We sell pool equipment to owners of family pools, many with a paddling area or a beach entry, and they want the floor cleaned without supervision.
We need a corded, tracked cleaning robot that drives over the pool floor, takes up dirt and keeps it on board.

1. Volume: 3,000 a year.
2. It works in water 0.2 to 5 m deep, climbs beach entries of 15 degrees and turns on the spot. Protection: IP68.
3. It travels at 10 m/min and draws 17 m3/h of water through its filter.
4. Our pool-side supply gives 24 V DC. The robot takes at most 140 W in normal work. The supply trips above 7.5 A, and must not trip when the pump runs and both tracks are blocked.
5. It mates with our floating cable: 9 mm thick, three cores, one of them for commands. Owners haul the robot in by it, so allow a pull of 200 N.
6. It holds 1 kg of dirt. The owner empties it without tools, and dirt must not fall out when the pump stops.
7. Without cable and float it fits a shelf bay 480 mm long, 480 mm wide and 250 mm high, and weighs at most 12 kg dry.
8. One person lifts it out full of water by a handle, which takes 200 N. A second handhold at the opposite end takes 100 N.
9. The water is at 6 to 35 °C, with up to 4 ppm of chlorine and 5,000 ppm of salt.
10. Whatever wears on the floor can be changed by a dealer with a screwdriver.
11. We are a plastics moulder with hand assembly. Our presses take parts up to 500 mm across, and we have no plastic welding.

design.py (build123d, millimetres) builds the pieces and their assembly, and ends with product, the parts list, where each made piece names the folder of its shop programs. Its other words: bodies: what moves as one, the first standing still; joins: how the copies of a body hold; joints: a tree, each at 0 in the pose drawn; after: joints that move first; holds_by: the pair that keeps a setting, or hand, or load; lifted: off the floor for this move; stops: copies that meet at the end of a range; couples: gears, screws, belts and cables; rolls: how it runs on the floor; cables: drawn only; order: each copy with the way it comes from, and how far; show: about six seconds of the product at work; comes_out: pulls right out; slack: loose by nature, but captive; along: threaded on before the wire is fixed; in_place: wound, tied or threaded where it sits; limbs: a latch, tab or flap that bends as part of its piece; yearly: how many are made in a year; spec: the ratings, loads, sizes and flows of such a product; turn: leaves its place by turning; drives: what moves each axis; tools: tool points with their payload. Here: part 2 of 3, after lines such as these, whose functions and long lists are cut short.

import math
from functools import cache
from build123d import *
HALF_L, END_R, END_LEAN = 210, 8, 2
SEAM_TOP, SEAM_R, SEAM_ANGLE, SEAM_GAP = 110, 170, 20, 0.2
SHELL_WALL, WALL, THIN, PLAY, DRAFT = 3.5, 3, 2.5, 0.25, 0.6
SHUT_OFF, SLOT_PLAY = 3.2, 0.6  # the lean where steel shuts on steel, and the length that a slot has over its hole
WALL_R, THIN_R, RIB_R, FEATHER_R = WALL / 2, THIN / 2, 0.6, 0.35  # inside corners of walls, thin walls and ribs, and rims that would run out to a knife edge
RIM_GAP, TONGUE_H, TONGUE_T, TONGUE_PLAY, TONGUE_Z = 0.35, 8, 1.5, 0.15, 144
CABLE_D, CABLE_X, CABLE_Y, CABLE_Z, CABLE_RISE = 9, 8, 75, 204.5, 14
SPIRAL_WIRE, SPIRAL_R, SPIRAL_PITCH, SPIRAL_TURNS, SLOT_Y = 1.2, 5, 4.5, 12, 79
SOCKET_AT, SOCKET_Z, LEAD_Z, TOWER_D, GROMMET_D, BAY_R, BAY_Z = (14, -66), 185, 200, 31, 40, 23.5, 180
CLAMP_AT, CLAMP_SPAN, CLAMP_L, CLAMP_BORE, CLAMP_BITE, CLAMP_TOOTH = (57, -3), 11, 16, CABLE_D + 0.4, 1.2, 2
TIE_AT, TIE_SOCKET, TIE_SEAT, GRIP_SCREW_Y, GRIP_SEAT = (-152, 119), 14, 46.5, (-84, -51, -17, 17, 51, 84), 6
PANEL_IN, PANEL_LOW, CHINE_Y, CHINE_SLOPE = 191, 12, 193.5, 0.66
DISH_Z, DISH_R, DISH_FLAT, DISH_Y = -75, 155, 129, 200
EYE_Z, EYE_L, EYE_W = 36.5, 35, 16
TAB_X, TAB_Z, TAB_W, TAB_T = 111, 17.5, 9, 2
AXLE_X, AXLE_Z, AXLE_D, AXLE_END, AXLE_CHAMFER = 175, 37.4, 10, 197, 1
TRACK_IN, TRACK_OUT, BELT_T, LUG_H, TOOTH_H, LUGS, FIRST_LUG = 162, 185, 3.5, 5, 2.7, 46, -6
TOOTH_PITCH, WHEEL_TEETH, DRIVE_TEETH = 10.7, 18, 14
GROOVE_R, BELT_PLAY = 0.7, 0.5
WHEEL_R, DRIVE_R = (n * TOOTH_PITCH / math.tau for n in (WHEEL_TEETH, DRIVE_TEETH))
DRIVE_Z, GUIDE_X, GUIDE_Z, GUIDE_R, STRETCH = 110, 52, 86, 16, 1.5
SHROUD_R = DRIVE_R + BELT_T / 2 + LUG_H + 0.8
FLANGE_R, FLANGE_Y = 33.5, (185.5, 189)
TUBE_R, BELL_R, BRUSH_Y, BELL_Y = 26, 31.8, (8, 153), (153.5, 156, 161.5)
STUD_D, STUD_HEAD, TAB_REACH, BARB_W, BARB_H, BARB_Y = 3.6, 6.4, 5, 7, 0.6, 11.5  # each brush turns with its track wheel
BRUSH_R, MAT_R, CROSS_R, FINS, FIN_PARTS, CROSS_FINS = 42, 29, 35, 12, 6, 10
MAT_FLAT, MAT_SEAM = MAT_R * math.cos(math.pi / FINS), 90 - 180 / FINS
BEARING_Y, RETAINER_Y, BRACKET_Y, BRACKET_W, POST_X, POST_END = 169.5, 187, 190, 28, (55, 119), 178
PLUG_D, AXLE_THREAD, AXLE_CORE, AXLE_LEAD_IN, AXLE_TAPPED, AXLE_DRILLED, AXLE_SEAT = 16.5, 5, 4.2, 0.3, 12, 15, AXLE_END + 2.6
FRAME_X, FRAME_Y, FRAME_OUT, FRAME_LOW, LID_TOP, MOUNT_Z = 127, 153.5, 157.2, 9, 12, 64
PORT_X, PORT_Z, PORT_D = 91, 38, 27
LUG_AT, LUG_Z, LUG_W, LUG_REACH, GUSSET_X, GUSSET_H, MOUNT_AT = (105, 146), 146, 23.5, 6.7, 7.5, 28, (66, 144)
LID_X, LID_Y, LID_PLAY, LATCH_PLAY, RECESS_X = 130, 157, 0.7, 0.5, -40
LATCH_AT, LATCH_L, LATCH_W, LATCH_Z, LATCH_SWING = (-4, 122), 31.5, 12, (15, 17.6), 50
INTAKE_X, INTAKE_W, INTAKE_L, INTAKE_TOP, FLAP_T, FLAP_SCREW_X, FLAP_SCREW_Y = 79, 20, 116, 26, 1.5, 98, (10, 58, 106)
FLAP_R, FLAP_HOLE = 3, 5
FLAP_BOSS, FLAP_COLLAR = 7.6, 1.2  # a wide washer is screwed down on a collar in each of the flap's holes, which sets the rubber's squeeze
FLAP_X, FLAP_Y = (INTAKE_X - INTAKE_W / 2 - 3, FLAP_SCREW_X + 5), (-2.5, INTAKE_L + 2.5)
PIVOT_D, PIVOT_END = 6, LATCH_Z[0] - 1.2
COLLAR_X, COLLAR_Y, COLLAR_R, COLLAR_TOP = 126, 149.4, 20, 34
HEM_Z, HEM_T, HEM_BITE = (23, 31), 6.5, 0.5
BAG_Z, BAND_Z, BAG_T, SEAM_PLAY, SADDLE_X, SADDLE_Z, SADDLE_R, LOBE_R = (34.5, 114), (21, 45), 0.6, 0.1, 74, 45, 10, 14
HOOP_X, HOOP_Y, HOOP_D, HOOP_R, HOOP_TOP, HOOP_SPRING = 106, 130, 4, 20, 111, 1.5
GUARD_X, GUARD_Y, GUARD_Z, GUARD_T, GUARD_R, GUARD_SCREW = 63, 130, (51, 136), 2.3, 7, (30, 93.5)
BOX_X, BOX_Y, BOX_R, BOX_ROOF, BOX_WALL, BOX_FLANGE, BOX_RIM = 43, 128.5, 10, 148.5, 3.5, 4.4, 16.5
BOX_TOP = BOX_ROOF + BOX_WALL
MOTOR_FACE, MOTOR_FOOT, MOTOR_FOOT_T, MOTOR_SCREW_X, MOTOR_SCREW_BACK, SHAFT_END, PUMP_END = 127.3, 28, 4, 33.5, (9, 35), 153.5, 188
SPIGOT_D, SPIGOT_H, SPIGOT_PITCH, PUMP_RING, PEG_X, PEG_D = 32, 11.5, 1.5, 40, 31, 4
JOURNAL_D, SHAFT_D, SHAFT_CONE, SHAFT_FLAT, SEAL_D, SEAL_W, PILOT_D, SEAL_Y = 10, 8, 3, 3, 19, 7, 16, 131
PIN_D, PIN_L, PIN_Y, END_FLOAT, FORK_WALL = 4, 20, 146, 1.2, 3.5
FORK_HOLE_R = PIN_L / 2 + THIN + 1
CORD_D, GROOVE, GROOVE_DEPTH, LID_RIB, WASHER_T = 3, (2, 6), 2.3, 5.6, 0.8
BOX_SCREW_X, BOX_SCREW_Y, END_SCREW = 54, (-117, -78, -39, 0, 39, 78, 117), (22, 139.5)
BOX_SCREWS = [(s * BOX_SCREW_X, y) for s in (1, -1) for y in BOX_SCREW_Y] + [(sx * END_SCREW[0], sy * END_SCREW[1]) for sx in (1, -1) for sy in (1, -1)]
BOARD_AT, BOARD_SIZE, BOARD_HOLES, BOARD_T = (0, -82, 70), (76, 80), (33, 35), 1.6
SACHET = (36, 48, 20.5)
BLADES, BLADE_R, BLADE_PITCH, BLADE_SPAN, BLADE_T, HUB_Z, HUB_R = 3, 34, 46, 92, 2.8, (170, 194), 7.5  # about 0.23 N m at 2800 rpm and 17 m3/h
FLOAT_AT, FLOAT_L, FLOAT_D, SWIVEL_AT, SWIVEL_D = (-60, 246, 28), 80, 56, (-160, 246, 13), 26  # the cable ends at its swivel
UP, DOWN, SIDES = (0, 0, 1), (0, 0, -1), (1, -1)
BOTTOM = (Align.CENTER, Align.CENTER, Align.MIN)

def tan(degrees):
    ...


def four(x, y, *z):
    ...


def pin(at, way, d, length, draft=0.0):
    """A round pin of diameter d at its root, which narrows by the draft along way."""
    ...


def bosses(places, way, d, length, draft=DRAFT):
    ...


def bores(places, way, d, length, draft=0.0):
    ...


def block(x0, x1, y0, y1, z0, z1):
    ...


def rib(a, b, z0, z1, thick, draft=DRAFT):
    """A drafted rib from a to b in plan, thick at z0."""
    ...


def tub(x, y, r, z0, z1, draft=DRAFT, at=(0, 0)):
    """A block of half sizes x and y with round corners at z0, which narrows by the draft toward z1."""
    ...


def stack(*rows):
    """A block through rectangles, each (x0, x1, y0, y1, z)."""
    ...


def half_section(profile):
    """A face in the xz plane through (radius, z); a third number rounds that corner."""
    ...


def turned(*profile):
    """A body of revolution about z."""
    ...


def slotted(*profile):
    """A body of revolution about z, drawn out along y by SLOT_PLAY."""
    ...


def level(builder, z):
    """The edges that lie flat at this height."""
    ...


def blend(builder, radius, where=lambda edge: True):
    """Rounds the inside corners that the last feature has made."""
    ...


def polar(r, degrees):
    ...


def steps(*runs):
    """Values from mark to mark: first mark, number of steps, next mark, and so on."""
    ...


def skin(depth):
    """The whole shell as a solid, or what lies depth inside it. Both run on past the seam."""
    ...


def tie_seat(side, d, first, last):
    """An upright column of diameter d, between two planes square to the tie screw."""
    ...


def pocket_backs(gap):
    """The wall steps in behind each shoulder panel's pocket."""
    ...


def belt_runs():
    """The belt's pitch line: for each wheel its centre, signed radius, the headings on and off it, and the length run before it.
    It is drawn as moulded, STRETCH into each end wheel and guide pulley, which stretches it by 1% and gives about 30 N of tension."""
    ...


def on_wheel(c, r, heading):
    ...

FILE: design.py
def on_belt(s):
    """The place so far along the pitch line, with x along the belt and y into the loop."""
    runs, total = belt_runs()
    s = runs[0][4] + (s - runs[0][4]) % total
    c, r, on, off, start = [run for run in runs if run[4] <= s][-1]
    wrapped = min(s - start, r * (off - on))
    heading = on + wrapped / r
    return Pos(on_wheel(c, r, heading) + Vector(math.cos(heading), math.sin(heading)) * (s - start - wrapped)) * Rot(0, 0, math.degrees(heading))


def wheel_phase(k):
    """The turn that brings a groove of wheel k under the tooth in the middle of the belt's wrap."""
    runs, total = belt_runs()
    _, r, on, off, start = runs[k]
    pitch = total / LUGS / 2
    return math.degrees(on + (round((start + r * (off - on) / 2) / pitch) * pitch - start) / r) - 90


def belt_loop(outward):
    runs, edges = belt_runs()[0], []
    for (c, r, on, off, _), (d, q, *_) in zip(runs, runs[1:] + runs[:1]):
        edges += [Edge.make_three_point_arc(*(on_wheel(c, r + outward, a) for a in (on, (on + off) / 2, off))), Edge.make_line(on_wheel(c, r + outward, off), on_wheel(d, q + outward, off))]
    return Wire(edges)


@cache
def make_track():
    half, pitch, t = (TRACK_OUT - TRACK_IN) / 2, belt_runs()[1] / LUGS, BELT_T / 2
    ring = lambda y, x, z: Wire.make_polygon([(-x, y, -z), (x, y, -z), (x, y, z), (-x, y, z)])
    lug = Solid.make_loft([ring(-t + 0.6, 4.6, half - 0.1), ring(-t - LUG_H, 3, half - 1.5)], True)
    tooth = Solid.make_loft([ring(t - 0.6, 2.7, half - 0.1), ring(t + TOOTH_H, 1.5, half - 0.4)], True)
    with BuildPart() as track:
        extrude(Face(belt_loop(t), [belt_loop(-t)]), half, both=True)
        add([on_belt(k * pitch) * lug for k in range(LUGS)] + [on_belt(k * pitch / 2) * tooth for k in range(2 * LUGS)])
    return track.part


def toothed(pitch_r, teeth, z0, z1, grow=0.0):
    """A drum with grooves for the belt's teeth, full size at z0 and drafted toward z1."""
    def ring(z, more):
        r, edges = pitch_r - BELT_T / 2 + more, []
        at = lambda radius, k, across: Vector(*polar(radius, k * 360 / teeth + math.degrees(across / radius)), z)
        for k in range(teeth):
            groove = [at(r, k, -2.95 + more), at(r - TOOTH_H - 0.3, k, -1.75 + more), at(r - TOOTH_H - 0.3, k, 1.75 - more), at(r, k, 2.95 - more)]
            edges += [*(Edge.make_line(a, b) for a, b in zip(groove, groove[1:])), Edge.make_three_point_arc(groove[-1], at(r, k + 0.5, 0), at(r, k + 1, -2.95 + more))]
        face = Face(Wire(edges))
        return face.fillet_2d(GROOVE_R, face.vertices()).outer_wire()
    return Solid.make_loft([ring(z0, grow), ring(z1, grow - abs(z1 - z0) * tan(0.65))], True)


@cache
def make_track_wheel():
    (inner, outer), end, bore = FLANGE_Y, BELL_Y[1] + 0.2, AXLE_D / 2 + 0.29
    rim, floor = WHEEL_R - BELT_T / 2 - TOOTH_H - 2.4, inner - 0.3
    with BuildPart() as wheel:
        add(toothed(WHEEL_R, WHEEL_TEETH, inner, end))
        bores([(0, 0, end)], UP, 2 * rim, inner - end, DRAFT)
        add(turned((bore + 0.6, end), (bore + 2.2, end), (bore + 2.5, floor - 1, THIN_R), (14.5, floor - 1), (16.5, floor), (rim, floor), (rim, inner),
                   (FLANGE_R, inner), (FLANGE_R, inner + 1.2), (FLANGE_R - 3, outer), (23, outer), (22, outer - 1.5), (15, outer - 1.5), (14, outer - 2.5),
                   (bore + 3, outer - 2.5), (bore + 2.6, outer + 0.1), (bore + 0.5, outer + 0.1), (bore, outer - 0.4), (AXLE_D / 2 + 0.12, (end + outer) / 2), (bore, end + 0.6)))
        fillet(level(wheel, floor).sort_by(SortBy.LENGTH)[-1], THIN_R)
        fillet(level(wheel, inner).filter_by(lambda e: e.length < TOOTH_PITCH), BELT_PLAY)  # no wider than the gap beside the belt
        add([rib(polar(bore + 1.5, a), polar(rim + 1, a), inner, inner - 14, 1.8) for a in range(0, 360, 720 // WHEEL_TEETH)])  # behind every other groove
        blend(wheel, RIB_R)
    return wheel.part


def brush_rows():
    """Where along the roller the cross fins and the studs stand."""
    return [BRUSH_Y[0] + (k + 0.5) * (BRUSH_Y[1] - BRUSH_Y[0]) / CROSS_FINS for k in range(CROSS_FINS)]


def tube_room():
    """The two cores of the brush tube, inner end first."""
    seat, middle = BRUSH_Y[0] + 9, 80
    inner = turned((0, 0), (TUBE_R - 1.6, 0), (TUBE_R - 1.6, BRUSH_Y[0] - 0.5), (TUBE_R - 2.2, BRUSH_Y[0] + 0.3), (TUBE_R - 2.2, seat), (TUBE_R - 2.85, middle), (0, middle))
    outer = turned((0, middle), (TUBE_R - 2.85, middle), (TUBE_R - 2.15, BELL_Y[1] - 3), (TUBE_R - 3.4, BELL_Y[1] - 3), (0, BELL_Y[1] - 3))
    return inner, outer.fuse(pin((0, 0, BELL_Y[1] - 3), UP, 2 * (TUBE_R - 2.15), 4), toothed(WHEEL_R, WHEEL_TEETH, BELL_Y[2] + 1, BELL_Y[1], -0.05))


@cache
def make_brush_tube():
    with BuildPart() as tube:
        add(turned((0, BRUSH_Y[0] - 0.5), (TUBE_R - 0.6, BRUSH_Y[0] - 0.5), (TUBE_R - 0.3, BRUSH_Y[0]), (TUBE_R, BARB_Y + 5), (TUBE_R, BELL_Y[0]),
                   (BELL_R - 0.4, BELL_Y[0] + 0.9), (BELL_R, BELL_Y[0] + 1.5), (BELL_R - 0.4, BELL_Y[2]), (0, BELL_Y[2])))
        stud = turned((0, TUBE_R - 1), (STUD_D / 2, TUBE_R - 1), (STUD_D / 2, MAT_FLAT), (STUD_HEAD / 2, MAT_FLAT), (STUD_HEAD / 2, MAT_FLAT + 0.7), (STUD_D / 2, MAT_FLAT + 1.7), (0, MAT_FLAT + 1.7))
        add([Pos(0, 0, z) * Rot(0, 90, 0) * stud for z in brush_rows()])  # the brush is buttoned onto these
        add([*tube_room(), block(-BARB_W / 2 - 0.3, BARB_W / 2 + 0.3, -BELL_R, BELL_R, BARB_Y - 0.1, BARB_Y + 3.5)], mode=Mode.SUBTRACT)
    return tube.part


def barb_windows():
    """The steel that forms the underside of the end bush's two barbs; it leans on the three sides where it shuts on the core."""
    lean = BARB_Y * tan(SHUT_OFF)
    return (turned((TUBE_R - 2.4, 0), (TUBE_R + 0.1 + lean, 0), (TUBE_R + 0.1, BARB_Y), (TUBE_R - 2.26, BARB_Y)) & rib((0, -BELL_R), (0, BELL_R), 0, BARB_Y, BARB_W + 0.4 + 2 * lean, SHUT_OFF)).solids()


def make_end_bush():
    bore, seat, face = AXLE_D / 2 + 0.16, TUBE_R - 2.23, BRUSH_Y[0] - 0.5
    with BuildPart() as bush:
        add(turned((bore + 0.5, 0.3), (bore + 3, 0.3), (bore + 3.5, 0.8), (BELL_R - 1.6, 0.8), (BELL_R - 0.6, 1.8), (BELL_R - 0.5, face), (BELL_R - 2.7, face), (BELL_R - 2.8, 3.2, THIN_R),
                   (TUBE_R - 0.4, 3.2, THIN_R), (TUBE_R - 0.5, face), (seat, face, RIB_R), (seat, face + 7), (seat - 0.7, face + 8), (seat - 2, face + 8), (seat - 2.2, 3.2, THIN_R),
                   (bore + 2.5, 3.2, THIN_R), (bore + 2.3, 18), (bore + 0.5, 18), (bore + 0.07, 17.5), (bore - 0.04, face - 0.5), (bore + 0.03, 0.7)))
        add([rib(polar(bore + 1.5, a), polar(seat - 1.2, a), 3, 12, 1.6) for a in range(0, 360, 60)])
        blend(bush, RIB_R)
        add(barb_windows(), mode=Mode.SUBTRACT)
        add(turned((seat - 1, BARB_Y), (seat + BARB_H, BARB_Y), (seat + BARB_H, BARB_Y + 0.6), (seat - 0.1, face + 7), (seat - 1, face + 7)) & block(-BARB_W / 2, BARB_W / 2, -BELL_R, BELL_R, 0, 20))
    return bush.part


@cache
def make_brush():
    """A mat that is wrapped round its tube. Its two ends have five tabs each, which lie between each other and button onto the tube's studs, so it is changed in place."""
    length, slit = BRUSH_Y[1] - BRUSH_Y[0], 1.2
    part, half = (length + slit) / FIN_PARTS, length / CROSS_FINS / 2
    with BuildPart() as joint:
        for k, z in enumerate(brush_rows()):
            tip = TAB_REACH * (-1) ** k
            add([block(TUBE_R - 4, MAT_R, tip - 0.5, tip + 0.5, z - half - 0.5, z + half + 0.5), pin((TUBE_R - 4, 0, z), (1, 0, 0), STUD_D, 8)])
            if k:
                add(block(TUBE_R - 4, MAT_R, -TAB_REACH, TAB_REACH, z - half - 0.5, z - half + 0.5))
    with BuildPart() as brush:
        with BuildSketch(Plane.XY.offset(BRUSH_Y[0])):
            RegularPolygon(MAT_R, FINS)
            with PolarLocations(0, FINS):
                Polygon((MAT_R - 1, -0.9), (BRUSH_R, -0.45), (BRUSH_R, 0.45), (MAT_R - 1, 0.9), align=None)
            Circle(0.975 * TUBE_R, mode=Mode.SUBTRACT)  # stretched round its tube
        extrude(amount=length)
        add([turned((CROSS_R, z - slit), (BRUSH_R + 1, z - slit), (BRUSH_R + 1, z), (CROSS_R, z)) for z in (BRUSH_Y[0] + k * part for k in range(1, FIN_PARTS))], mode=Mode.SUBTRACT)
        with BuildSketch(*(Plane.XY.offset(z - 0.75) for z in brush_rows())):
            with PolarLocations(0, FINS - 1, MAT_SEAM + 360 / FINS, 360 - 360 / FINS):
                Polygon((MAT_R - 2, -5), (CROSS_R, -2.6), (CROSS_R + 1, 2.4), (MAT_R - 2, 5), align=None)
        extrude(amount=1.5)
        add(Rot(0, 0, MAT_SEAM) * joint.part, mode=Mode.SUBTRACT)
    return brush.part


def make_axle():
    """A screw in each end ties it to both brackets."""
    thread, core = AXLE_THREAD / 2, AXLE_CORE / 2
    hole = Pos(0, 0, AXLE_END) * turned((0, 0), (thread + AXLE_LEAD_IN, 0), (thread, -AXLE_LEAD_IN), (thread, -AXLE_TAPPED), (core, -AXLE_TAPPED), (core, -AXLE_DRILLED), (0, -AXLE_DRILLED - core * tan(31)))
    with BuildPart() as axle:
        Cylinder(AXLE_D / 2, 2 * AXLE_END)
        chamfer(axle.edges().filter_by(GeomType.CIRCLE), AXLE_CHAMFER)
        add([hole, Rot(180, 0, 0) * hole], mode=Mode.SUBTRACT)
    return axle.part


def sleeve_bores(places, floor, top):
    """Wells for the heads of 4.2 screws, with their holes."""
    return [Pos(*p) * turned((0, floor - 6), (2.25, floor - 6), (2.25, floor), (4.4, floor), (4.65, top), (0, top)) for p in places]


def make_axle_bracket():
    """Holds the end of an axle outside the track, and backs the side panel. Its origin lies on the axle."""
    posts, half = [(x - AXLE_X, 0) for x in POST_X], BRACKET_W / 2
    middle, rim = (posts[0][0] / 2, 0), DISH_Y - THIN - 0.05
    with BuildPart() as bracket:
        add(tub(half - middle[0], half, half - 0.1, BRACKET_Y, rim, at=middle))
        add(tub(half - middle[0] - THIN, half - THIN, half - THIN - 0.1, rim, BRACKET_Y + WALL, at=middle), mode=Mode.SUBTRACT)
        add([turned((0, BRACKET_Y - 0.4), (7.4, BRACKET_Y - 0.4), (7.8, BRACKET_Y), (7.6, AXLE_SEAT), (0, AXLE_SEAT)), rib((posts[0][0] + 6, 0), (-6, 0), BRACKET_Y + 1, rim, THIN)])
        bosses([(*p, BRACKET_Y + 1) for p in posts], UP, 14.4, rim - BRACKET_Y - 1)
        add([pin((*p, BRACKET_Y), DOWN, d, BRACKET_Y - POST_END + 1.5, DRAFT) for p, d in zip(posts, (14.4, PLUG_D))])  # the outer one plugs into the frame
        add([turned((0, BRACKET_Y - 1), (6.2, BRACKET_Y - 1), (5.12, BRACKET_Y + 0.2), (5.06, AXLE_END), (2.75, AXLE_END), (2.75, AXLE_SEAT + 1), (0, AXLE_SEAT + 1)), *sleeve_bores(posts, POST_END + THIN, BRACKET_Y + 8)], mode=Mode.SUBTRACT)
        # The plug sets the bracket; the inner post only keeps it from turning, in a slot that points at the plug
        socket = ((0, POST_END - 2), (5.7, POST_END - 2), (5.1, POST_END - 1), (5.1, POST_END), (2.25, POST_END), (2.25, POST_END + THIN), (0, POST_END + THIN))
        add([Pos(*posts[0]) * Rot(0, 0, 90) * slotted(*socket), Pos(*posts[1]) * turned(*socket)], mode=Mode.SUBTRACT)
    return bracket.part


def stepped_shaft(z0, seal_end, z1):
    """Full size under the seal. A cone of 18 degrees leads down to the end, so that no edge of its flat or hole meets the lip."""
    return turned((0, z0), (JOURNAL_D / 2, z0), (JOURNAL_D / 2, seal_end), (SHAFT_D / 2, seal_end + SHAFT_CONE), (SHAFT_D / 2, z1 - 0.5), (SHAFT_D / 2 - 0.5, z1), (0, z1))


def d_socket(mouth_z, floor):
    """Takes the pump's shaft from below: snug at its floor, with draft and a lead-in."""
    bore = pin((0, 0, floor), DOWN, SHAFT_D + 0.04, floor - mouth_z, -DRAFT).split(Plane((SHAFT_FLAT + 0.02, 0, floor), z_dir=(-1, 0, -tan(DRAFT))))
    return [bore, turned((0, mouth_z), (4.9, mouth_z), (3, mouth_z + 1.9), (0, mouth_z + 1.9))]


@cache
def make_drive_pulley():
    web, start, rim = TRACK_IN - BELT_PLAY, SEAL_Y + SEAL_W + SHAFT_CONE + 0.5, DRIVE_R - BELT_T / 2 - TOOTH_H - 2.4
    with BuildPart() as pulley:
        add(toothed(DRIVE_R, DRIVE_TEETH, web, TRACK_OUT))
        bores([(0, 0, TRACK_OUT)], DOWN, 2 * rim, TRACK_OUT - web, DRAFT)
        add(turned((0, start), (6.2, start), (6.8, start + 0.6), (7, web - THIN), (FORK_HOLE_R + 0.5, web - THIN, RIB_R), (FORK_HOLE_R + 0.7, FRAME_OUT + 0.8),
                   (FORK_HOLE_R + 2.5, FRAME_OUT + 0.8), (FORK_HOLE_R + 2.7, web - THIN, RIB_R), (DRIVE_R + 2, web - THIN), (DRIVE_R + 2, web),
                   (6.6, web, THIN_R), (6.25, RETAINER_Y), (5.04, RETAINER_Y), (4.97, RETAINER_Y + 7.2), (4.4, RETAINER_Y + 7.8), (0, RETAINER_Y + 7.8)))
        fillet(level(pulley, web).sort_by(SortBy.LENGTH)[-2], THIN_R)
        fillet(level(pulley, web).filter_by(lambda e: e.length < TOOTH_PITCH), BELT_PLAY)  # no wider than the gap beside the belt
        add([rib(polar(5.5, a), polar(rim + 1, a), web, web + 14, 1.8) for a in ((2 * k + 0.5) * 360 / DRIVE_TEETH for k in range(DRIVE_TEETH // 2))])
        blend(pulley, RIB_R)
        # The shaft's cross pin lies in a closed fork and carries the torque. The shaft bears on one short land, where it can tilt and slide
        fork, seat = PIN_L / 2 + 0.3, PIN_Y + PIN_D / 2 + END_FLOAT
        add(tub(fork + THIN, PIN_D / 2 + FORK_WALL, PIN_D / 2 + FORK_WALL - 0.7, web - THIN, start))
        fillet(level(pulley, web - THIN).filter_by(lambda e: e.length < 2 * fork), RIB_R)
        slot = tub(fork, PIN_D / 2 + 0.05, 1, seat, start, -DRAFT)
        add([slot.fillet(RIB_R, slot.edges().group_by(Axis.Z)[-1]), *(tub(2, PIN_D / 2 - 0.7, 1, web - 2, seat, -DRAFT, (s * (fork - 2.8), 0)) for s in SIDES),
             turned((0, start), (5.2, start), (4.6, start + 0.6), (4.5, seat - 0.6), (SHAFT_D / 2 + 0.08, seat + 0.4), (SHAFT_D / 2 + 0.04, SHAFT_END + END_FLOAT), (0, SHAFT_END + END_FLOAT)),
             pin((0, 0, RETAINER_Y + 8), DOWN, 6.2, RETAINER_Y + 8 - SHAFT_END - END_FLOAT - 2.2, DRAFT)], mode=Mode.SUBTRACT)
    return pulley.part


def guide_windows():
    """The steel that forms the underside of the guide pulley's two barbs; it leans on the three sides where it shuts on the core."""
    low, high = BEARING_Y - 2, BEARING_Y + 8.1
    lean = (high - low) * tan(SHUT_OFF)
    return (turned((10, low), (13.17, low), (13.05, high), (10 + lean, high)) & rib((0, -GUIDE_R), (0, GUIDE_R), low, high, BARB_W + 0.4 + 2 * lean, SHUT_OFF)).solids()


def make_guide_pulley():
    a, b, seat, barb = TRACK_IN, TRACK_OUT, 12.98, BEARING_Y + 8.1
    with BuildPart() as pulley:
        add(turned((13.3, a), (GUIDE_R - 0.15, a), (GUIDE_R, (a + b) / 2), (GUIDE_R - 0.15, b), (13.8, b), (13.2, b - 0.6),
                   (13.1, BEARING_Y + 8.5), (seat, BEARING_Y + 8), (seat, BEARING_Y), (11, BEARING_Y), (11, BEARING_Y - 2), (13.2, BEARING_Y - 2)))
        add(guide_windows(), mode=Mode.SUBTRACT)
        add(turned((seat - 0.5, barb), (14, barb), (14, barb + 3), (13.2, barb + 3), (seat - 0.5, barb + 0.6)) & block(-BARB_W / 2, BARB_W / 2, -GUIDE_R, GUIDE_R, a, b))
    return pulley.part


def make_retaining_plate():
    """Carries the drive pulley's outer bearing. Its origin lies on the drive axis."""
    posts, seat = [(s * GUIDE_X, GUIDE_Z - DRIVE_Z) for s in SIDES], BEARING_Y + 8
    with BuildPart() as plate:
        with BuildSketch(Plane.XY.offset(RETAINER_Y)) as outline:
            Polygon((0, 6), posts[1], posts[0], align=None)
            offset(amount=GUIDE_R)
            Circle(SHROUD_R + THIN + 0.3)
        extrude(amount=THIN)
        # A shroud 0.8 over the lugs, all round the wrap, keeps the belt's teeth in the pulley when a track is jammed
        add(turned((SHROUD_R, RETAINER_Y), (SHROUD_R + THIN + 0.1, RETAINER_Y), (SHROUD_R + THIN - 0.15, TRACK_IN + 2), (SHROUD_R + 1, TRACK_IN + 2), (SHROUD_R + 0.22, TRACK_IN + 4))
            & rib((-SHROUD_R - 9, SHROUD_R), (SHROUD_R + 9, SHROUD_R), RETAINER_Y, TRACK_IN, 2 * (SHROUD_R - 5)))
        fillet(level(plate, RETAINER_Y).filter_by(GeomType.CIRCLE).filter_by(lambda e: abs(e.radius - SHROUD_R) < 0.01), THIN_R)
        bosses([(0, 0, RETAINER_Y)], UP, 31.2, 10.5)
        blend(plate, THIN_R)
        add([rib(polar(14, math.degrees(math.atan2(y, x))), (0.86 * x, 0.86 * y), RETAINER_Y + 1, RETAINER_Y + 7, 2) for x, y in posts])
        blend(plate, RIB_R)
        add([Pos(*p) * turned((0, seat - 2), (4.4, seat - 2), (4.95, seat - 1.4), (4.95, seat), (7, seat), (7.15, RETAINER_Y), (0, RETAINER_Y)) for p in posts])
        fillet(level(plate, RETAINER_Y).filter_by(GeomType.CIRCLE).filter_by(lambda e: e.radius < GUIDE_R / 2), THIN_R)
        add([turned((0, RETAINER_Y - 1), (14.4, RETAINER_Y - 1), (13.08, RETAINER_Y + 0.5), (13.005, RETAINER_Y + 8), (10.8, RETAINER_Y + 8), (10.8, RETAINER_Y + 11), (0, RETAINER_Y + 11)),
             *sleeve_bores(posts, seat + 1.5, RETAINER_Y + 8)], mode=Mode.SUBTRACT)
    return plate.part


# ================================================================ Frame
def side(s):
    """Where side pieces lie: s = 1 on the left (+y), -1 on the right."""
    return Location(Plane(origin=(0, 0, 0), x_dir=(-s, 0, 0), z_dir=(0, s, 0)))


def frame_room():
    """The filter chamber, narrowest where the motor unit rests."""
    return [tub(FRAME_X, FRAME_Y, 4, MOUNT_Z, z, -0.55) for z in (FRAME_LOW - 5, 210)]


def lid_seat(low):
    """The lid bears on the whole thickness of the four walls, between a rim on each side."""
    return block(-LID_X - 5, LID_X + 5, -LID_Y - LID_PLAY, LID_Y + LID_PLAY, low, LID_TOP)


def lug_columns(top):
    """The steel under each lug for the shell's screws, which leans on the three sides where it shuts on the cavity."""
    def row(x, z):
        spread = (LUG_Z - z) * tan(SHUT_OFF)
        return x - LUG_W / 2 - spread, x + LUG_W / 2 + spread, LUG_AT[1] - LUG_REACH - spread, FRAME_Y + 2, z
    return half_turn([stack(row(s * LUG_AT[0], MOUNT_Z), row(s * LUG_AT[0], top)) for s in SIDES])

@cache
def make_frame():
    wall = FRAME_OUT - FRAME_Y
    with BuildPart() as fittings:  # what stands out from a side wall
        for x, y, end, shoulder in [*((s * x, AXLE_Z, POST_END, POST_END - 1.8) for x in POST_X for s in SIDES), *((s * GUIDE_X, GUIDE_Z, BEARING_Y + 5.8, BEARING_Y) for s in SIDES), (0, EYE_Z, POST_END, POST_END - 3)]:
            add(Pos(x, y) * turned((0, FRAME_OUT - 1), (5.1, FRAME_OUT - 1), (4.99, shoulder), (4.99, end - 0.5), (4.5, end), (0, end)))
            reach = 7.3 if y == GUIDE_Z else 8.5
            upright = 17 if abs(x) == POST_X[1] else reach  # the outer posts carry the robot, each in a socket round its bracket's plug
            if abs(x) == POST_X[1]:
                bore, top = PLUG_D / 2 + 0.05, BRACKET_Y - 0.4
                add(Pos(x, y) * turned((bore - 0.35, FRAME_OUT - 1), (bore + 2.7, FRAME_OUT - 1), (bore + 2.35, top), (bore + 0.6, top), (bore, top - 0.8)))
            add([rib((x - a, y - b), (x + a, y + b), FRAME_OUT - 1, shoulder, 2.4) for a, b in ((reach, 0), (0, upright))])
        add([rib((TAB_W - TAB_X, LID_TOP + 1.35), (TAB_X - TAB_W, LID_TOP + 1.35), FRAME_OUT - 1, TRACK_OUT - 4, 2.5),
             block(-LID_X, LID_X, FRAME_LOW, LID_TOP + 2, FRAME_OUT - 1, LID_Y + LID_PLAY + THIN)])  # the rim beside the lid
        fillet(fittings.edges().sort_by_distance((0, LID_TOP, LID_Y + LID_PLAY + THIN))[0], THIN_R)  # under the shelf
        add([rib((s * TAB_X - TAB_W / 2, TAB_Z), (s * TAB_X + TAB_W / 2, TAB_Z), FRAME_OUT - 1, CHINE_Y + 2, TAB_T + 0.4) for s in SIDES])
    with BuildPart() as openings:
        with BuildSketch(Plane.XY.offset(FRAME_Y - 2)):
            with Locations(*((s * PORT_X, PORT_Z) for s in SIDES)):
                Circle(PORT_D / 2)
                Rectangle(PORT_D + 1, 4, mode=Mode.SUBTRACT)
                Rectangle(4, PORT_D + 1, mode=Mode.SUBTRACT)
                Circle(5, mode=Mode.SUBTRACT)
                Circle(2)
            with Locations((0, DRIVE_Z)):
                Circle(FORK_HOLE_R)
            with Locations((-LATCH_AT[0] + 9, LATCH_Z[0])):
                Rectangle(34, LATCH_Z[1] - LATCH_Z[0] + 2 * LATCH_PLAY, align=(Align.CENTER, Align.MIN))
        extrude(amount=wall + 2 + WALL_R)
        bosses([(s * x, AXLE_Z, POST_END) for x in POST_X for s in SIDES] + [(s * GUIDE_X, GUIDE_Z, POST_END - 2) for s in SIDES], DOWN, 3.5, POST_END - FRAME_OUT - 1)
        bosses([(0, EYE_Z, POST_END + 1)], DOWN, 5.1, 28)
    with BuildPart() as frame:
        add([rib((0, -FRAME_OUT - 10), (0, FRAME_OUT + 10), MOUNT_Z, z, 2 * (FRAME_X + wall), 0.55) for z in (FRAME_LOW, 205)])
        add(block(-HALF_L, HALF_L, -FRAME_OUT, FRAME_OUT, 0, 210), mode=Mode.INTERSECT)
        add(block(-FRAME_X - 10, FRAME_X + 10, -FRAME_OUT - 5, FRAME_OUT + 5, SEAM_TOP + 10, 215) - skin(SHELL_WALL + RIM_GAP), mode=Mode.SUBTRACT)  # close under the shell, round its tongue
        add([*frame_room(), *pocket_backs(RIM_GAP)], mode=Mode.SUBTRACT)
        # Lugs for the shell and mounts for the motor unit
        pads = [rib((0, -FRAME_Y), (0, FRAME_Y), MOUNT_Z, LUG_Z, 4 * FRAME_X, 0.55)]
        add([c.cut(*pads) for c in lug_columns(LUG_Z + SHELL_WALL)])
        add([h * stack((x - 1, x + 1, FRAME_Y, FRAME_Y + 2, LUG_Z - GUSSET_H), (x - 1.3, x + 1.3, LUG_AT[1] - 6, FRAME_Y + 2, LUG_Z + 1))
             for h in (Rot(), Rot(0, 0, 180)) for x in (s * LUG_AT[0] + k * GUSSET_X for s in SIDES for k in SIDES)])
        for x, y in four(*MOUNT_AT):
            add([pin((x, y, MOUNT_Z), DOWN, 9, 14, DRAFT), rib((x, y), (x, math.copysign(FRAME_Y + 1.5, y)), MOUNT_Z, MOUNT_Z - 14, WALL)])
        add([side(s) * fittings.part for s in SIDES])
        blend(frame, WALL_R, lambda e: e.length > TAB_X and e.center().Z > LID_TOP)  # over the shelf that backs each track
        add([lid_seat(FRAME_LOW - 1), *(side(s) * openings.part for s in SIDES), *(tie_seat(s, 22, TIE_SEAT - 12, TIE_SEAT + SHELL_WALL + 0.5) for s in SIDES),
             *(pin(p, UP, 4.5, 6) for p in four(*LUG_AT, LUG_Z - 1)), *(pin(p, DOWN, 3.3, 12.4) for p in four(*MOUNT_AT, MOUNT_Z))], mode=Mode.SUBTRACT)
    return frame.part


def make_drain_flap():
    grip = FRAME_OUT - FRAME_Y - 0.2
    with BuildPart() as flap:
        add(turned((0, -grip - 2.6), (1.2, -grip - 2.6), (2.6, -grip - 0.6), (2.6, -grip), (1.95, -grip), (1.95, 0), (PORT_D / 2 + 2.5, 0), (PORT_D / 2 + 2.5, 0.9), (3, 1.6), (0, 1.6)))
    return flap.part


# ================================================================ Motor unit
def box_room():
    """The dry room, with the tower that brings the socket up through the shell."""
    with BuildPart() as room:
        add(tub(BOX_X, BOX_Y, BOX_R, MOUNT_Z, BOX_ROOF))
        fillet(level(room, BOX_ROOF), BOX_WALL / 2)
        add(pin((*SOCKET_AT, SOCKET_Z - BOX_WALL), DOWN, TOWER_D - 6, SOCKET_Z - BOX_TOP + 1, -DRAFT))
        fillet(level(room, SOCKET_Z - BOX_WALL), WALL_R)
    return room.part


def motor_screws(z):
    return [p for back in MOTOR_SCREW_BACK for p in four(MOTOR_SCREW_X, MOTOR_FACE - back, z)]


def seal_seat(z):
    """Takes a shaft seal DIN 3760 10 x 19 x 7 from z outward, with a lead-in of 20 degrees."""
    return turned((0, z), (SEAL_D / 2, z), (SEAL_D / 2, z + SEAL_W - 0.2), (SEAL_D / 2 + 1.3 * tan(20), z + SEAL_W + 1.1), (0, z + SEAL_W + 1.1))


@cache
def make_motor_box():
    """Only the two drive shafts, the pump's spigot and the socket pass its wall, each with a rubber seal; every screw ends in a blind boss."""
    flange, feet = MOUNT_Z + BOX_FLANGE, DRIVE_Z + MOTOR_FOOT
    ends = [side(s) * Pos(0, DRIVE_Z) for s in SIDES]
    with BuildPart() as box:
        add(tub(BOX_X + BOX_WALL, BOX_Y + BOX_WALL, BOX_R + BOX_WALL, MOUNT_Z, BOX_TOP))
        fillet(box.edges().group_by(Axis.Z)[-1], 1.5 * BOX_WALL)
        add(tub(BOX_X + BOX_RIM, BOX_Y + BOX_RIM, BOX_R + 6, MOUNT_Z, flange))
        blend(box, BOX_WALL / 2)
        for x, y in four(*MOUNT_AT):
            add([pin((x, y, MOUNT_Z), UP, 12, BOX_FLANGE, DRAFT), rib((x, y), (0.78 * x, 0.935 * y), MOUNT_Z, flange, 11.6)])
        bosses([(*p, flange - 1) for p in BOX_SCREWS], UP, 7.6, 9)
        blend(box, THIN_R)
        last = BOX_Y - BOX_R - 2.5  # the end ribs stand clear of the round corners
        add([rib(*((s * x, min(max(y, -last), last)) for x in (0.8 * BOX_SCREW_X, BOX_SCREW_X - 2.5)), flange - 1, BOX_ROOF - 6, 3.4) for s in SIDES for y in BOX_SCREW_Y])
        blend(box, RIB_R, lambda e: e.length > BOX_RIM)
        add([e * pin((0, 0, BOX_Y), UP, SEAL_D + 7, SEAL_Y + SEAL_W + 1 - BOX_Y, DRAFT) for e in ends])
        blend(box, WALL_R)
        r = TOWER_D / 2
        add(Pos(*SOCKET_AT) * turned((0, BOX_ROOF), (r + 0.4, BOX_ROOF), (r, SOCKET_Z - 1.5), (r - 1, SOCKET_Z), (0, SOCKET_Z)))
        blend(box, WALL_R)
        add(box_room(), mode=Mode.SUBTRACT)
        bosses(motor_screws(BOX_ROOF + 1), DOWN, 9.2, BOX_ROOF + 1 - feet)
        blend(box, THIN_R)
        bosses([(s * PEG_X, 0, BOX_ROOF) for s in SIDES], DOWN, PEG_D, 3)
        add([*(e * b for e in ends for b in (seal_seat(SEAL_Y), pin((0, 0, SEAL_Y), DOWN, PILOT_D + 0.1, 5))),
             pin((0, 0, BOX_ROOF - 1), UP, SPIGOT_D + 0.3, 6, -DRAFT), pin((*SOCKET_AT, SOCKET_Z), DOWN, 12.3, 5, -DRAFT), *(pin(p, UP, 3.6, BOX_ROOF - feet, DRAFT) for p in motor_screws(feet)),
             *(pin((*p, MOUNT_Z), UP, 2.8, 10.4) for p in BOX_SCREWS), *(pin(p, UP, 4.6, 6) for p in four(*MOUNT_AT, MOUNT_Z - 1))], mode=Mode.SUBTRACT)
    return box.part


def board_holes(*z):
    return [(BOARD_AT[0] + x, BOARD_AT[1] + y, *z) for x, y in four(*BOARD_HOLES)]


@cache
def make_box_lid():
    low, feet = MOUNT_Z - BOX_FLANGE, GUARD_Z[0] + GUARD_T
    ring = lambda out, z0, z1, draft: tub(BOX_X + out, BOX_Y + out, BOX_R + out, z0, z1, draft)
    with BuildPart() as lid:
        add(tub(BOX_X + BOX_RIM, BOX_Y + BOX_RIM, BOX_R + 6, MOUNT_Z, low))
        add(ring(-0.3, MOUNT_Z, MOUNT_Z + 2, 10))
        add([ring(-THIN, MOUNT_Z - 0.9, MOUNT_Z + 3, -2), ring(GROOVE[1], MOUNT_Z, MOUNT_Z - GROOVE_DEPTH, 0) - ring(GROOVE[0], MOUNT_Z - 3, MOUNT_Z + 1, 0)], mode=Mode.SUBTRACT)
        # A bead keeps the wall whole under the seal's groove, and carries a rib all round, from screw to screw
        add([ring(GROOVE[1] + 1.4, low, low - 2, 3) - ring(GROOVE[0] - 1.4, low + 1, low - 3, -3), ring(GROOVE[1] - 0.5, low, low - LID_RIB, DRAFT) - ring(GROOVE[0] + 0.5, low + 1, low - LID_RIB - 1, -DRAFT)])
        add([*(rib((s * GUARD_SCREW[0], -BOX_Y - 3.5), (s * GUARD_SCREW[0], BOX_Y + 3.5), low, low - LID_RIB + 0.5, 2.4) for s in SIDES),
             *(rib((-BOX_X - 3.5, y), (BOX_X + 3.5, y), low, low - LID_RIB + 0.5, 2.4) for y in BOX_SCREW_Y)])
        fence = lambda out, draft: tub(SACHET[0] / 2 + out, SACHET[1] / 2 + out, 2 + out, MOUNT_Z - 1, MOUNT_Z + 12 - out, draft, (0, -BOARD_AT[1]))
        add(fence(2.4, DRAFT) - fence(0.2, -DRAFT))
        bosses(four(*GUARD_SCREW, low), DOWN, 7.6, low - feet)
        bosses(board_holes(MOUNT_Z - 1), UP, 6.4, BOARD_AT[2] - MOUNT_Z + 1)
        add([*(pin((*p, low - 1), UP, 3.8, 6) for p in BOX_SCREWS), *(pin(p, UP, 2.8, 8) for p in four(*GUARD_SCREW, feet)), *(pin(p, DOWN, 2.3, 8.6) for p in board_holes(BOARD_AT[2]))], mode=Mode.SUBTRACT)
    return lid.part


def make_box_seal():
    """Stretched by 1% onto the inner wall of its groove, where the water presses it."""
    out = GROOVE[0] + CORD_D / 2
    with BuildPart() as seal:
        with BuildSketch(mode=Mode.PRIVATE) as groove:
            RectangleRounded(2 * (BOX_X + out), 2 * (BOX_Y + out), BOX_R + out)
        path = groove.wire()
        with BuildSketch(Plane(origin=path @ 0, z_dir=path % 0)):
            Circle(CORD_D / 2)
        sweep(path=path)
    return seal.part


def make_gearmotor():
    """24 V gearmotor with a foot, by which it hangs from the box's roof; its face is z = 0."""
    with BuildPart() as motor:
        add([tub(26, 26, 4, -9, 0, 0), block(-MOTOR_SCREW_X - 5, MOTOR_SCREW_X + 5, MOTOR_FOOT - MOTOR_FOOT_T, MOTOR_FOOT, -MOTOR_SCREW_BACK[1] - 6, 5 - MOTOR_SCREW_BACK[0])])
        add(turned((0, 3.2), (PILOT_D / 2 - 0.5, 3.2), (PILOT_D / 2, 2.7), (PILOT_D / 2, -9), (23, -9), (23, -34), (26, -34), (26, -78), (24, -81), (15, -81), (15, -85), (0, -85)))
        bores([(s * MOTOR_SCREW_X, MOTOR_FOOT, -back) for s in SIDES for back in MOTOR_SCREW_BACK], (0, -1, 0), 4.6, MOTOR_FOOT_T)
        add([pin((0, 0, 4), DOWN, JOURNAL_D + 0.1, 24), pin((0, 0, -10), DOWN, 21, 6.2)], mode=Mode.SUBTRACT)
    return motor.part


def make_gearmotor_shaft():
    with BuildPart() as shaft:
        add([stepped_shaft(-19.9, SEAL_Y + SEAL_W - MOTOR_FACE, SHAFT_END - MOTOR_FACE), pin((0, 0, -10.1), DOWN, 20, 6)])  # with its output gear
        bores([(-SHAFT_D, 0, PIN_Y - MOTOR_FACE)], (1, 0, 0), PIN_D, 2 * SHAFT_D)
    return shaft.part


def make_cross_pin():
    with BuildPart() as dowel:
        Cylinder(PIN_D / 2, PIN_L, align=BOTTOM)
        chamfer(dowel.edges().filter_by(GeomType.CIRCLE), 0.4)
    return dowel.part


def make_pump_motor():
    """Brushed 24 V motor, 76 across; the face that seats is z = 0. The threaded spigot of its aluminium end shield holds the shaft seals, and gives its heat to the pump's inflow."""
    r, groove = SPIGOT_D / 2, PUMP_RING / 2 + CORD_D
    with BuildPart() as motor:
        add(turned((0, SPIGOT_H), (r - 1, SPIGOT_H), (r, SPIGOT_H - 1), (r, 0), (groove - 4, 0), (groove - 4, -GROOVE_DEPTH), (groove, -GROOVE_DEPTH), (groove, 0),
                   (38, 0), (38, -10), (36.5, -10), (36.5, -62), (37, -62), (37, -70), (34, -73), (14, -73), (13, -78), (0, -78)))
        add([block(-5, 5, s * 16, s * 35, -76, -70) for s in SIDES])
        bores([(s * PEG_X, 0, 0) for s in SIDES], DOWN, PEG_D + 0.2, 4)
        add([seal_seat(SPIGOT_H - 1 - SEAL_W), pin((0, 0, SPIGOT_H), DOWN, SEAL_D, 2 * SEAL_W + 1), pin((0, 0, 0), DOWN, JOURNAL_D + 0.1, 72), pin((0, 0, -15), DOWN, 45, 42)], mode=Mode.SUBTRACT)
    return motor.part


def make_pump_shaft():
    with BuildPart() as shaft:
        add([stepped_shaft(-71.9, SPIGOT_H + 1, PUMP_END - BOX_ROOF), pin((0, 0, -18), DOWN, 44, 36)])
        add(block(SHAFT_FLAT, SHAFT_D, -SHAFT_D, SHAFT_D, HUB_Z[0] - 1 - BOX_ROOF, PUMP_END), mode=Mode.SUBTRACT)
        bores([(0, 0, PUMP_END - BOX_ROOF)], DOWN, 4, 11)
    return shaft.part


def make_shaft_seal():
    case, lip = SEAL_D / 2 + 0.1, JOURNAL_D / 2  # DIN 3760 gives the rubber case 0.15 to 0.3 over its seat
    with BuildPart() as seal:
        add(turned((lip, 0), (case, 0), (case, SEAL_W), (case - 1.5, SEAL_W), (case - 1.5, 2), (lip + 1.5, 2), (lip + 1.5, SEAL_W - 1), (lip, SEAL_W - 1)))
    return seal.part


def blade_height(a):
    return 3.5 + BLADE_PITCH * (BLADE_SPAN - a) / 360


def screw_face(r0, r1, a0, a1):
    """A band of the impeller's screw surface, as thick as a blade, from angle a0 to a1."""
    ring = lambda a: Wire.make_polygon([(*polar(r, a), blade_height(a) + s * BLADE_T / 2) for r, s in ((r0, -1), (r1, -1), (r1, 1), (r0, 1))])
    return Solid.make_loft([ring(a) for a in steps(a0, 10, a1)])


def under_blade(r0, r1):
    """The steel under the middle of a blade, down past the hub's foot; both its ends lean, where it shuts on the cavity."""
    def ring(a):
        drop = blade_height(a) + 1
        down = Vector(*polar((2 * a / BLADE_SPAN - 1) * drop * tan(SHUT_OFF), a + 90), -drop)
        inner, outer = (Vector(*polar(r, a), blade_height(a)) for r in (r0, r1))
        return Wire.make_polygon([inner + down, outer + down, outer, inner])
    return Solid.make_loft([ring(a) for a in steps(0, 10, BLADE_SPAN)])


@cache
def make_impeller():
    high, seat = HUB_Z[1] - HUB_Z[0], PUMP_END - HUB_Z[0]
    with BuildPart() as impeller:
        with BuildSketch(Plane.XY.offset(-5)) as petal:
            with BuildLine():
                Polyline(polar(BLADE_R, BLADE_SPAN - 1), (0, 0), polar(BLADE_R, 1))
                RadiusArc(polar(BLADE_R, 1), polar(BLADE_R, BLADE_SPAN - 1), -BLADE_R)
            make_face()
            fillet(petal.vertices().sort_by_distance((0, 0, 0))[1:], 7)
        blade = extrude(amount=high + 10, mode=Mode.PRIVATE) & screw_face(HUB_R - 2, BLADE_R + 1, -4, BLADE_SPAN + 4)
        root = pin((0, 0, 0), UP, 2 * HUB_R + 0.1, high, -1) & under_blade(HUB_R - 2, HUB_R + 2)  # drafted the other way under each blade
        add([pin((0, 0, 0), UP, 2 * HUB_R, high, 1), *(Rot(0, 0, k * 360 / BLADES) * s for k in range(BLADES) for s in (blade, root))])
        add([*d_socket(0, seat), turned((0, seat - 1), (2.2, seat - 1), (2.2, seat + THIN), (4.6, seat + THIN), (4.7, high + 1), (0, high + 1))], mode=Mode.SUBTRACT)
    return impeller.part


def make_board():
    with BuildPart() as board:
        with BuildSketch():
            Rectangle(*BOARD_SIZE)
            with Locations(*four(*BOARD_HOLES)):
                Circle(1.6, mode=Mode.SUBTRACT)
        extrude(amount=BOARD_T)
    return board.part


def make_sachet():
    with BuildPart() as sachet:
        Box(*SACHET, align=BOTTOM)
        fillet(sachet.edges(), 4)
    return sachet.part


def guard_holes():
    """Those in the floor, and those in the +x wall."""
    rows = steps(-121, 22, 121)
    floor = [block(x - 7.5, x + 7.5, y - 3.7, y + 3.7, GUARD_Z[0] - 1, GUARD_Z[0] + GUARD_T + 0.5) for x in steps(-45, 5, 45) for y in rows if math.hypot(abs(x) - GUARD_SCREW[0], abs(y) - GUARD_SCREW[1]) > 12]
    return floor, [block(GUARD_X - 4, GUARD_X + 4, y - 3.5, y + 3.5, z, z + 17) for z in (70, 91, 112) for y in rows]


def guard_form(inset, half=GUARD_Y):
    with BuildPart() as made:
        with BuildSketch(Plane.XZ) as section:
            x, low, top = GUARD_X - inset, GUARD_Z[0] + inset, GUARD_Z[1] + inset
            Polygon((-x, low), (x, low), (x + (top - low) * tan(1), top), (-x - (top - low) * tan(1), top), align=None)
            fillet(section.vertices().group_by(Axis.Y)[0], GUARD_R - inset)
        extrude(amount=half + inset, both=True)
    return made.part


@cache
def make_motor_guard():
    floor, wall = guard_holes()
    with BuildPart() as guard:
        add(guard_form(0))
        add(guard_form(GUARD_T), mode=Mode.SUBTRACT)
        add([*floor, *wall, *(Rot(0, 0, 180) * w for w in wall), *(pin(p, UP, 3.8, 4) for p in four(*GUARD_SCREW, GUARD_Z[0] - 1))], mode=Mode.SUBTRACT)
    return guard.part


# ================================================================ Cable
def make_socket():
    """M12 power socket (IEC 61076-2-111), with its flange on z = 0."""
    with BuildPart() as socket:
        add(turned((0, -10.5), (6, -10.5), (6, 0), (9, 0), (9, 2), (6, 2), (6, 10), (0, 10)))
    return socket.part


def make_plug():
    with BuildPart() as plug:
        high = LEAD_Z - SOCKET_Z
        add(turned((6, 2), (8.5, 2), (8.5, 9), (7.5, 9), (7.5, high + 5), (5, high + 7), (0, high + 7), (0, 10), (6, 10)))
        add(Solid.make_cone(6, 5.4, 18, Plane(origin=(0, 6.2, high), z_dir=(0, 1, 0))))
    return plug.part


def make_cable_clamp():
    """With the shell's saddle it sets five teeth 1.2 into the cable's jacket, which hold over 250 N."""
    bore, tooth = CLAMP_BORE / 2, (CLAMP_L - CLAMP_TOOTH) / 4
    with BuildPart() as clamp:
        add(tub(CLAMP_SPAN + 4.5, CLAMP_L / 2, 4, 0, WALL))
        with BuildSketch(Plane.XZ):
            Circle(bore + THIN)
            split(bisect_by=Plane.XZ, keep=Keep.BOTTOM)
        extrude(amount=CLAMP_L / 2 - 0.2, both=True)
        add([pin((0, -CLAMP_L, 0), (0, 1, 0), 2 * bore, 2 * CLAMP_L), *(pin((s * CLAMP_SPAN, 0, -1), UP, 3.8, 5) for s in SIDES)], mode=Mode.SUBTRACT)
        add([block(-bore, bore, s * tooth - CLAMP_TOOTH / 2, s * tooth + CLAMP_TOOTH / 2, 1.5, bore + 0.5) - pin((0, -CLAMP_L, -CLAMP_BITE), (0, 1, 0), CABLE_D, 2 * CLAMP_L) for s in SIDES])
    return clamp.part


def make_grommet():
    """Open grommet for a 40 mm hole, which closes on the socket's tower; the top of its groove is z = 0."""
    r, bore = GROMMET_D / 2, TOWER_D / 2 - 0.2
    with BuildPart() as grommet:
        add(turned((bore, -2), (r - 2, -2), (r - 1.5, -THIN - 1.5), (r + 1, -THIN - 1.5), (r + 2, -THIN), (r, -THIN), (r, 0), (r + 2.5, 0), (r + 2, 1.5), (r - 1.5, 1.5), (r - 2, -0.5), (bore, -0.5)))
    return grommet.part


def make_bend_guard():
    with BuildPart() as spiral:
        path = Edge.make_helix(SPIRAL_PITCH, SPIRAL_PITCH * SPIRAL_TURNS, SPIRAL_R)
        with BuildSketch(Plane(origin=path @ 0, z_dir=path % 0)):
            Circle(SPIRAL_WIRE / 2)
        sweep(path=path, is_frenet=True)
    return spiral.part


def make_float():
    with BuildPart() as egg:
        with BuildSketch(Plane.XZ):
            Ellipse(FLOAT_D / 2, FLOAT_L / 2 + 1)
            with Locations((CABLE_D / 2, 0)):
                Rectangle(FLOAT_D, FLOAT_L - 1, align=(Align.MIN, Align.CENTER), mode=Mode.INTERSECT)
        revolve(axis=Axis.Z)
    return egg.part


def make_swivel_body():
    with BuildPart() as swivel:
        add(turned((0, 15), (CABLE_D / 2, 15), (CABLE_D / 2, 0), (6, 0), (7, 10), (SWIVEL_D / 2, 14), (SWIVEL_D / 2, 22), (SWIVEL_D / 2 - 1, 22), (SWIVEL_D / 2 - 1, 62), (9, 66), (6.05, 66), (6.05, 30), (0, 30)))
    return swivel.part


def make_swivel_rotor():
    with BuildPart() as rotor:
        add(turned((0, 30.1), (6, 30.1), (6, 66.2), (8, 66.2), (8, 82), (6, 82), (6, 74), (0, 74)))
    return rotor.part


# ================================================================ Bottom lid and bag
def latch_recess(grow, z0, z1):
    """The room that a latch swings in; its sides are the latch's stops."""
    with BuildPart() as made:
        with BuildSketch(Plane.XY.offset(z0)), Locations(LATCH_AT):
            Polygon((0, 0), (0, 70), polar(70, 90 + LATCH_SWING), align=None)
            offset(amount=LATCH_W / 2 + 0.05 + grow)
        extrude(amount=z1 - z0, taper=DRAFT)
    return made.part


def half_turn(shapes):
    return [*shapes, *(Rot(0, 0, 180) * s for s in shapes)]


def lid_hollows():
    """What is open to the floor: latch recesses and intakes."""
    recess = latch_recess(0.1, FRAME_LOW - 1, LATCH_Z[1] + LATCH_PLAY).split(Plane((RECESS_X, 0, FRAME_LOW), z_dir=(1, 0, -tan(DRAFT))))
    return half_turn([recess, tub(INTAKE_W / 2 + 0.2, INTAKE_L / 2 + 0.2, 2, FRAME_LOW - 1, INTAKE_TOP + 1, at=(INTAKE_X, INTAKE_L / 2))])


def collar(inset, top, draft=0.0, low=LID_TOP - 0.5):
    """What the bag is drawn over, so far inside its hem."""
    return tub(COLLAR_X - inset, COLLAR_Y - inset, COLLAR_R - inset, low, top, draft)


def collar_wall():
    """The collar with its lip, swept round its outline; the groove under the lip is drafted for the slides."""
    out, back = COLLAR_R - HEM_T, COLLAR_R - HEM_T - 2.8
    section = half_section(((back - 2, LID_TOP - 0.5), (back - 2, LID_TOP), (back, LID_TOP, WALL_R), (back + (COLLAR_TOP - LID_TOP) * tan(DRAFT), COLLAR_TOP), (COLLAR_R - 0.25, COLLAR_TOP),
                            (COLLAR_R - 0.2, HEM_Z[1] + 0.3), (out, HEM_Z[1], WALL_R), (out, LID_TOP + 0.3, WALL_R), (COLLAR_R + 1, LID_TOP), (COLLAR_R + 1, LID_TOP - 0.5)))
    x, y = COLLAR_X - COLLAR_R, COLLAR_Y - COLLAR_R
    corner = Solid.revolve(section, 90, Axis.Z)
    half = [Pos(x, y) * corner, Pos(-x, y) * Rot(0, 0, 90) * corner, Pos(x, y) * Solid.extrude(section, (0, -2 * y, 0)), Pos(-x, y) * Rot(0, 0, 90) * Solid.extrude(section, (0, -2 * x, 0))]
    return half_turn(half)


def latch_housing():
    """Covers a latch's recess. Outside the collar it is drafted for the slide that forms the lip, and it guides the lid in between the frame's sides."""
    top, near, far = LATCH_Z[1] + LATCH_PLAY + THIN, COLLAR_Y - HEM_T - 1.5, FRAME_Y + 0.5 - LID_PLAY
    x0, x1, less = RECESS_X - THIN, LATCH_AT[0] + LATCH_W / 2 + THIN + 0.4, (far - near) * tan(1)
    ring = lambda y, e: Wire.make_polygon([(x0 + e, y, LID_TOP - 0.5), (x1 - e, y, LID_TOP - 0.5), (x1 - e, y, top + 0.2 - e), (x0 + e, y, top + 0.2 - e)])
    outside = Solid.make_loft([ring(near, 0), ring(far, less)], True).split(Plane((0, far, top - 1.5), z_dir=(0, -1, -0.6)))
    return [latch_recess(THIN, LID_TOP - 0.5, top) & collar(HEM_T + 1, COLLAR_TOP), outside]


@cache
def make_bottom_lid():
    flap_screws = [(FLAP_SCREW_X, y) for y in FLAP_SCREW_Y]
    with BuildPart() as lid:
        add(tub(LID_X, LID_Y, 4, FRAME_LOW, LID_TOP))
        # The collar has a lip all round, 6.3 deep, and the frame's walls stand less than 4 from the hem under it
        add(collar_wall())
        root, tip = COLLAR_X - HEM_T - 1, FRAME_X + 0.5 - LID_PLAY
        nose_ring = lambda x, y, half, top: Wire.make_polygon([(x, y - half, LID_TOP - 0.5), (x, y + half, LID_TOP - 0.5), (x, y + half, top), (x, y - half, top)])
        add(half_turn([Solid.make_loft([nose_ring(root, y, 1.2, BAND_Z[0] - 0.5), nose_ring(tip, y, 1, LID_TOP + 3)], True) for y in (-INTAKE_L, INTAKE_L)]))  # guides between the frame's ends
        add(half_turn(latch_housing()))
        blend(lid, THIN_R, lambda e: abs(e.center().Y) < COLLAR_Y)  # clear of the frame's walls
        add(half_turn([tub(INTAKE_W / 2 + THIN, INTAKE_L / 2 + THIN, 4, LID_TOP - 0.5, INTAKE_TOP, at=(INTAKE_X, INTAKE_L / 2))]))
        blend(lid, THIN_R)
        add(half_turn([pin((*p, LID_TOP - 0.5), UP, FLAP_BOSS, INTAKE_TOP - LID_TOP + 0.5, DRAFT) for p in flap_screws]))
        bosses(four(HOOP_X, HOOP_Y, LID_TOP - 0.5), UP, 8.8, 16.5)
        fillet(level(lid, LID_TOP).filter_by(lambda e: e.is_closed), RIB_R)
        add(half_turn([rib((INTAKE_X + INTAKE_W / 2 + 1, y), (x, y), LID_TOP, INTAKE_TOP, 2) for x, y in flap_screws]))
        add(half_turn([rib((HEM_T + 1.5 - COLLAR_X, y), (INTAKE_X - INTAKE_W / 2 - 1, y), LID_TOP - 0.5, LID_TOP + 7, 1.8) for y in (30, 86)]))
        blend(lid, RIB_R)
        add(half_turn([pin((*p, INTAKE_TOP), UP, FLAP_HOLE, FLAP_COLLAR, DRAFT) - pin((*p, INTAKE_TOP), UP, 2.9, FLAP_COLLAR, -DRAFT) for p in flap_screws]))
        add(lid_hollows(), mode=Mode.SUBTRACT)
        # Each latch turns on a pad, so its blade has room to spring and takes up the mouldings' scatter
        add(half_turn([pin((*LATCH_AT, LATCH_Z[1]), DOWN, PIVOT_D, LATCH_Z[1] - PIVOT_END, DRAFT), pin((*LATCH_AT, LATCH_Z[1]), UP, LATCH_W - 2, LATCH_PLAY + 0.5), pin((*LATCH_AT, LATCH_Z[1] + 1), UP, 7, 7, DRAFT)]))
        add([*half_turn([pin((*LATCH_AT, PIVOT_END), UP, 2.8, 9.8), *(pin((*p, INTAKE_TOP), DOWN, 2.3, 13) for p in flap_screws)]),
             *(Pos(*p) * turned((0, 0), (HOOP_D / 2 - 0.03, 0), (HOOP_D / 2 - 0.03, 15.4), (HOOP_D / 2 + 0.6, 16.1), (0, 16.1)) for p in four(HOOP_X, HOOP_Y, LID_TOP))], mode=Mode.SUBTRACT)
    return lid.part


def make_latch():
    low, top = FRAME_LOW + 1, LATCH_Z[1]
    with BuildPart() as latch:
        with BuildSketch(Plane.XY.offset(LATCH_Z[0])), Locations((0, LATCH_L / 2)):
            SlotCenterToCenter(LATCH_L, LATCH_W, 90)
        extrude(amount=top - LATCH_Z[0])
        chamfer(latch.edges().group_by(Axis.Z)[0], 1.2)  # rides onto the slot's floor, and lifts the lid home
        add([pin((0, 0, LATCH_Z[0] + 1.4), DOWN, LATCH_W - 0.1, LATCH_Z[0] + 1.4 - low, DRAFT), rib((0, 2), (0, LATCH_L - 4), LATCH_Z[0], low, 2.4, 2)])
        bore = PIVOT_D / 2 + 0.12
        add(turned((0, low), (4.8, low), (4.7, LATCH_Z[0]), (bore, LATCH_Z[0]), (bore, top - 0.4), (bore + 0.4, top), (0, top)), mode=Mode.SUBTRACT)
    return latch.part


def make_intake_flap():
    with BuildPart() as flap:
        with BuildSketch():
            with Locations((sum(FLAP_X) / 2, sum(FLAP_Y) / 2)):
                RectangleRounded(FLAP_X[1] - FLAP_X[0], FLAP_Y[1] - FLAP_Y[0], FLAP_R)
            with Locations(*((FLAP_SCREW_X, y) for y in FLAP_SCREW_Y)):
                Circle(FLAP_HOLE / 2, mode=Mode.SUBTRACT)
        extrude(amount=FLAP_T)
    return flap.part


def make_hoop():
    with BuildPart() as hoop:
        with BuildLine(Plane.YZ) as path:
            FilletPolyline((-HOOP_Y, 0), (-HOOP_Y, HOOP_TOP - LID_TOP), (HOOP_Y, HOOP_TOP - LID_TOP), (HOOP_Y, 0), radius=HOOP_R)
        with BuildSketch(), Locations((0, -HOOP_Y)):
            Circle(HOOP_D / 2)
        sweep(path=path.wire())
        chamfer(hoop.edges().group_by(Axis.Z)[0], 0.5)
    return hoop.part


def under_roof(inset):
    """All that lies so far under the bag's roof: a lobe on each side of the motor guard."""
    x, low, top, far = SADDLE_X + inset, SADDLE_Z - inset, BAG_Z[1] - inset, COLLAR_X + 10
    with BuildPart() as made:
        with BuildSketch(Plane.XZ) as section:
            half = [(x, low), (x, top), (far, top), (far, 0)]
            Polygon(*half[::-1], *((-a, b) for a, b in half), align=None)
            fillet([v for v in section.vertices() if abs(v.Y - low) < 0.01], SADDLE_R + inset)
            fillet([v for v in section.vertices() if abs(v.Y - top) < 0.01 and abs(v.X) < far - 1], LOBE_R - inset)
        extrude(amount=COLLAR_Y + 5, both=True)
    return made.part


def cloth_loop(inset, low, top):
    """A strip of cloth round the collar, its outside so far in; its ends meet at -x."""
    return collar(inset, top, low=low) - collar(inset + BAG_T, top + 1) - block(-HALF_L, 0, -SEAM_PLAY / 2, SEAM_PLAY / 2, 0, top + 1)


@cache
def make_filter_bag():
    with BuildPart() as wall:
        add(cloth_loop(0, *BAG_Z))
        add(under_roof(BAG_T), mode=Mode.INTERSECT)
    return wall.part


def make_bag_roof():
    with BuildPart() as roof:
        add(under_roof(0))
        add(under_roof(BAG_T), mode=Mode.SUBTRACT)
        add(collar(0, BAG_Z[1] + 1), mode=Mode.INTERSECT)
    return roof.part


def make_bag_hem():
    with BuildPart() as band:
        add(cloth_loop(-BAG_T, *BAND_Z))
    return band.part


def make_hem_elastic():
    """Sewn inside the hem, and stretched by 12% onto the collar. The flow draws it up against the lip, and the frame's walls keep it under there."""
    with BuildPart() as elastic:
        add(collar(0, HEM_Z[1], low=HEM_Z[0]))
        add(collar(HEM_T + HEM_BITE, COLLAR_TOP), mode=Mode.SUBTRACT)
    return elastic.part
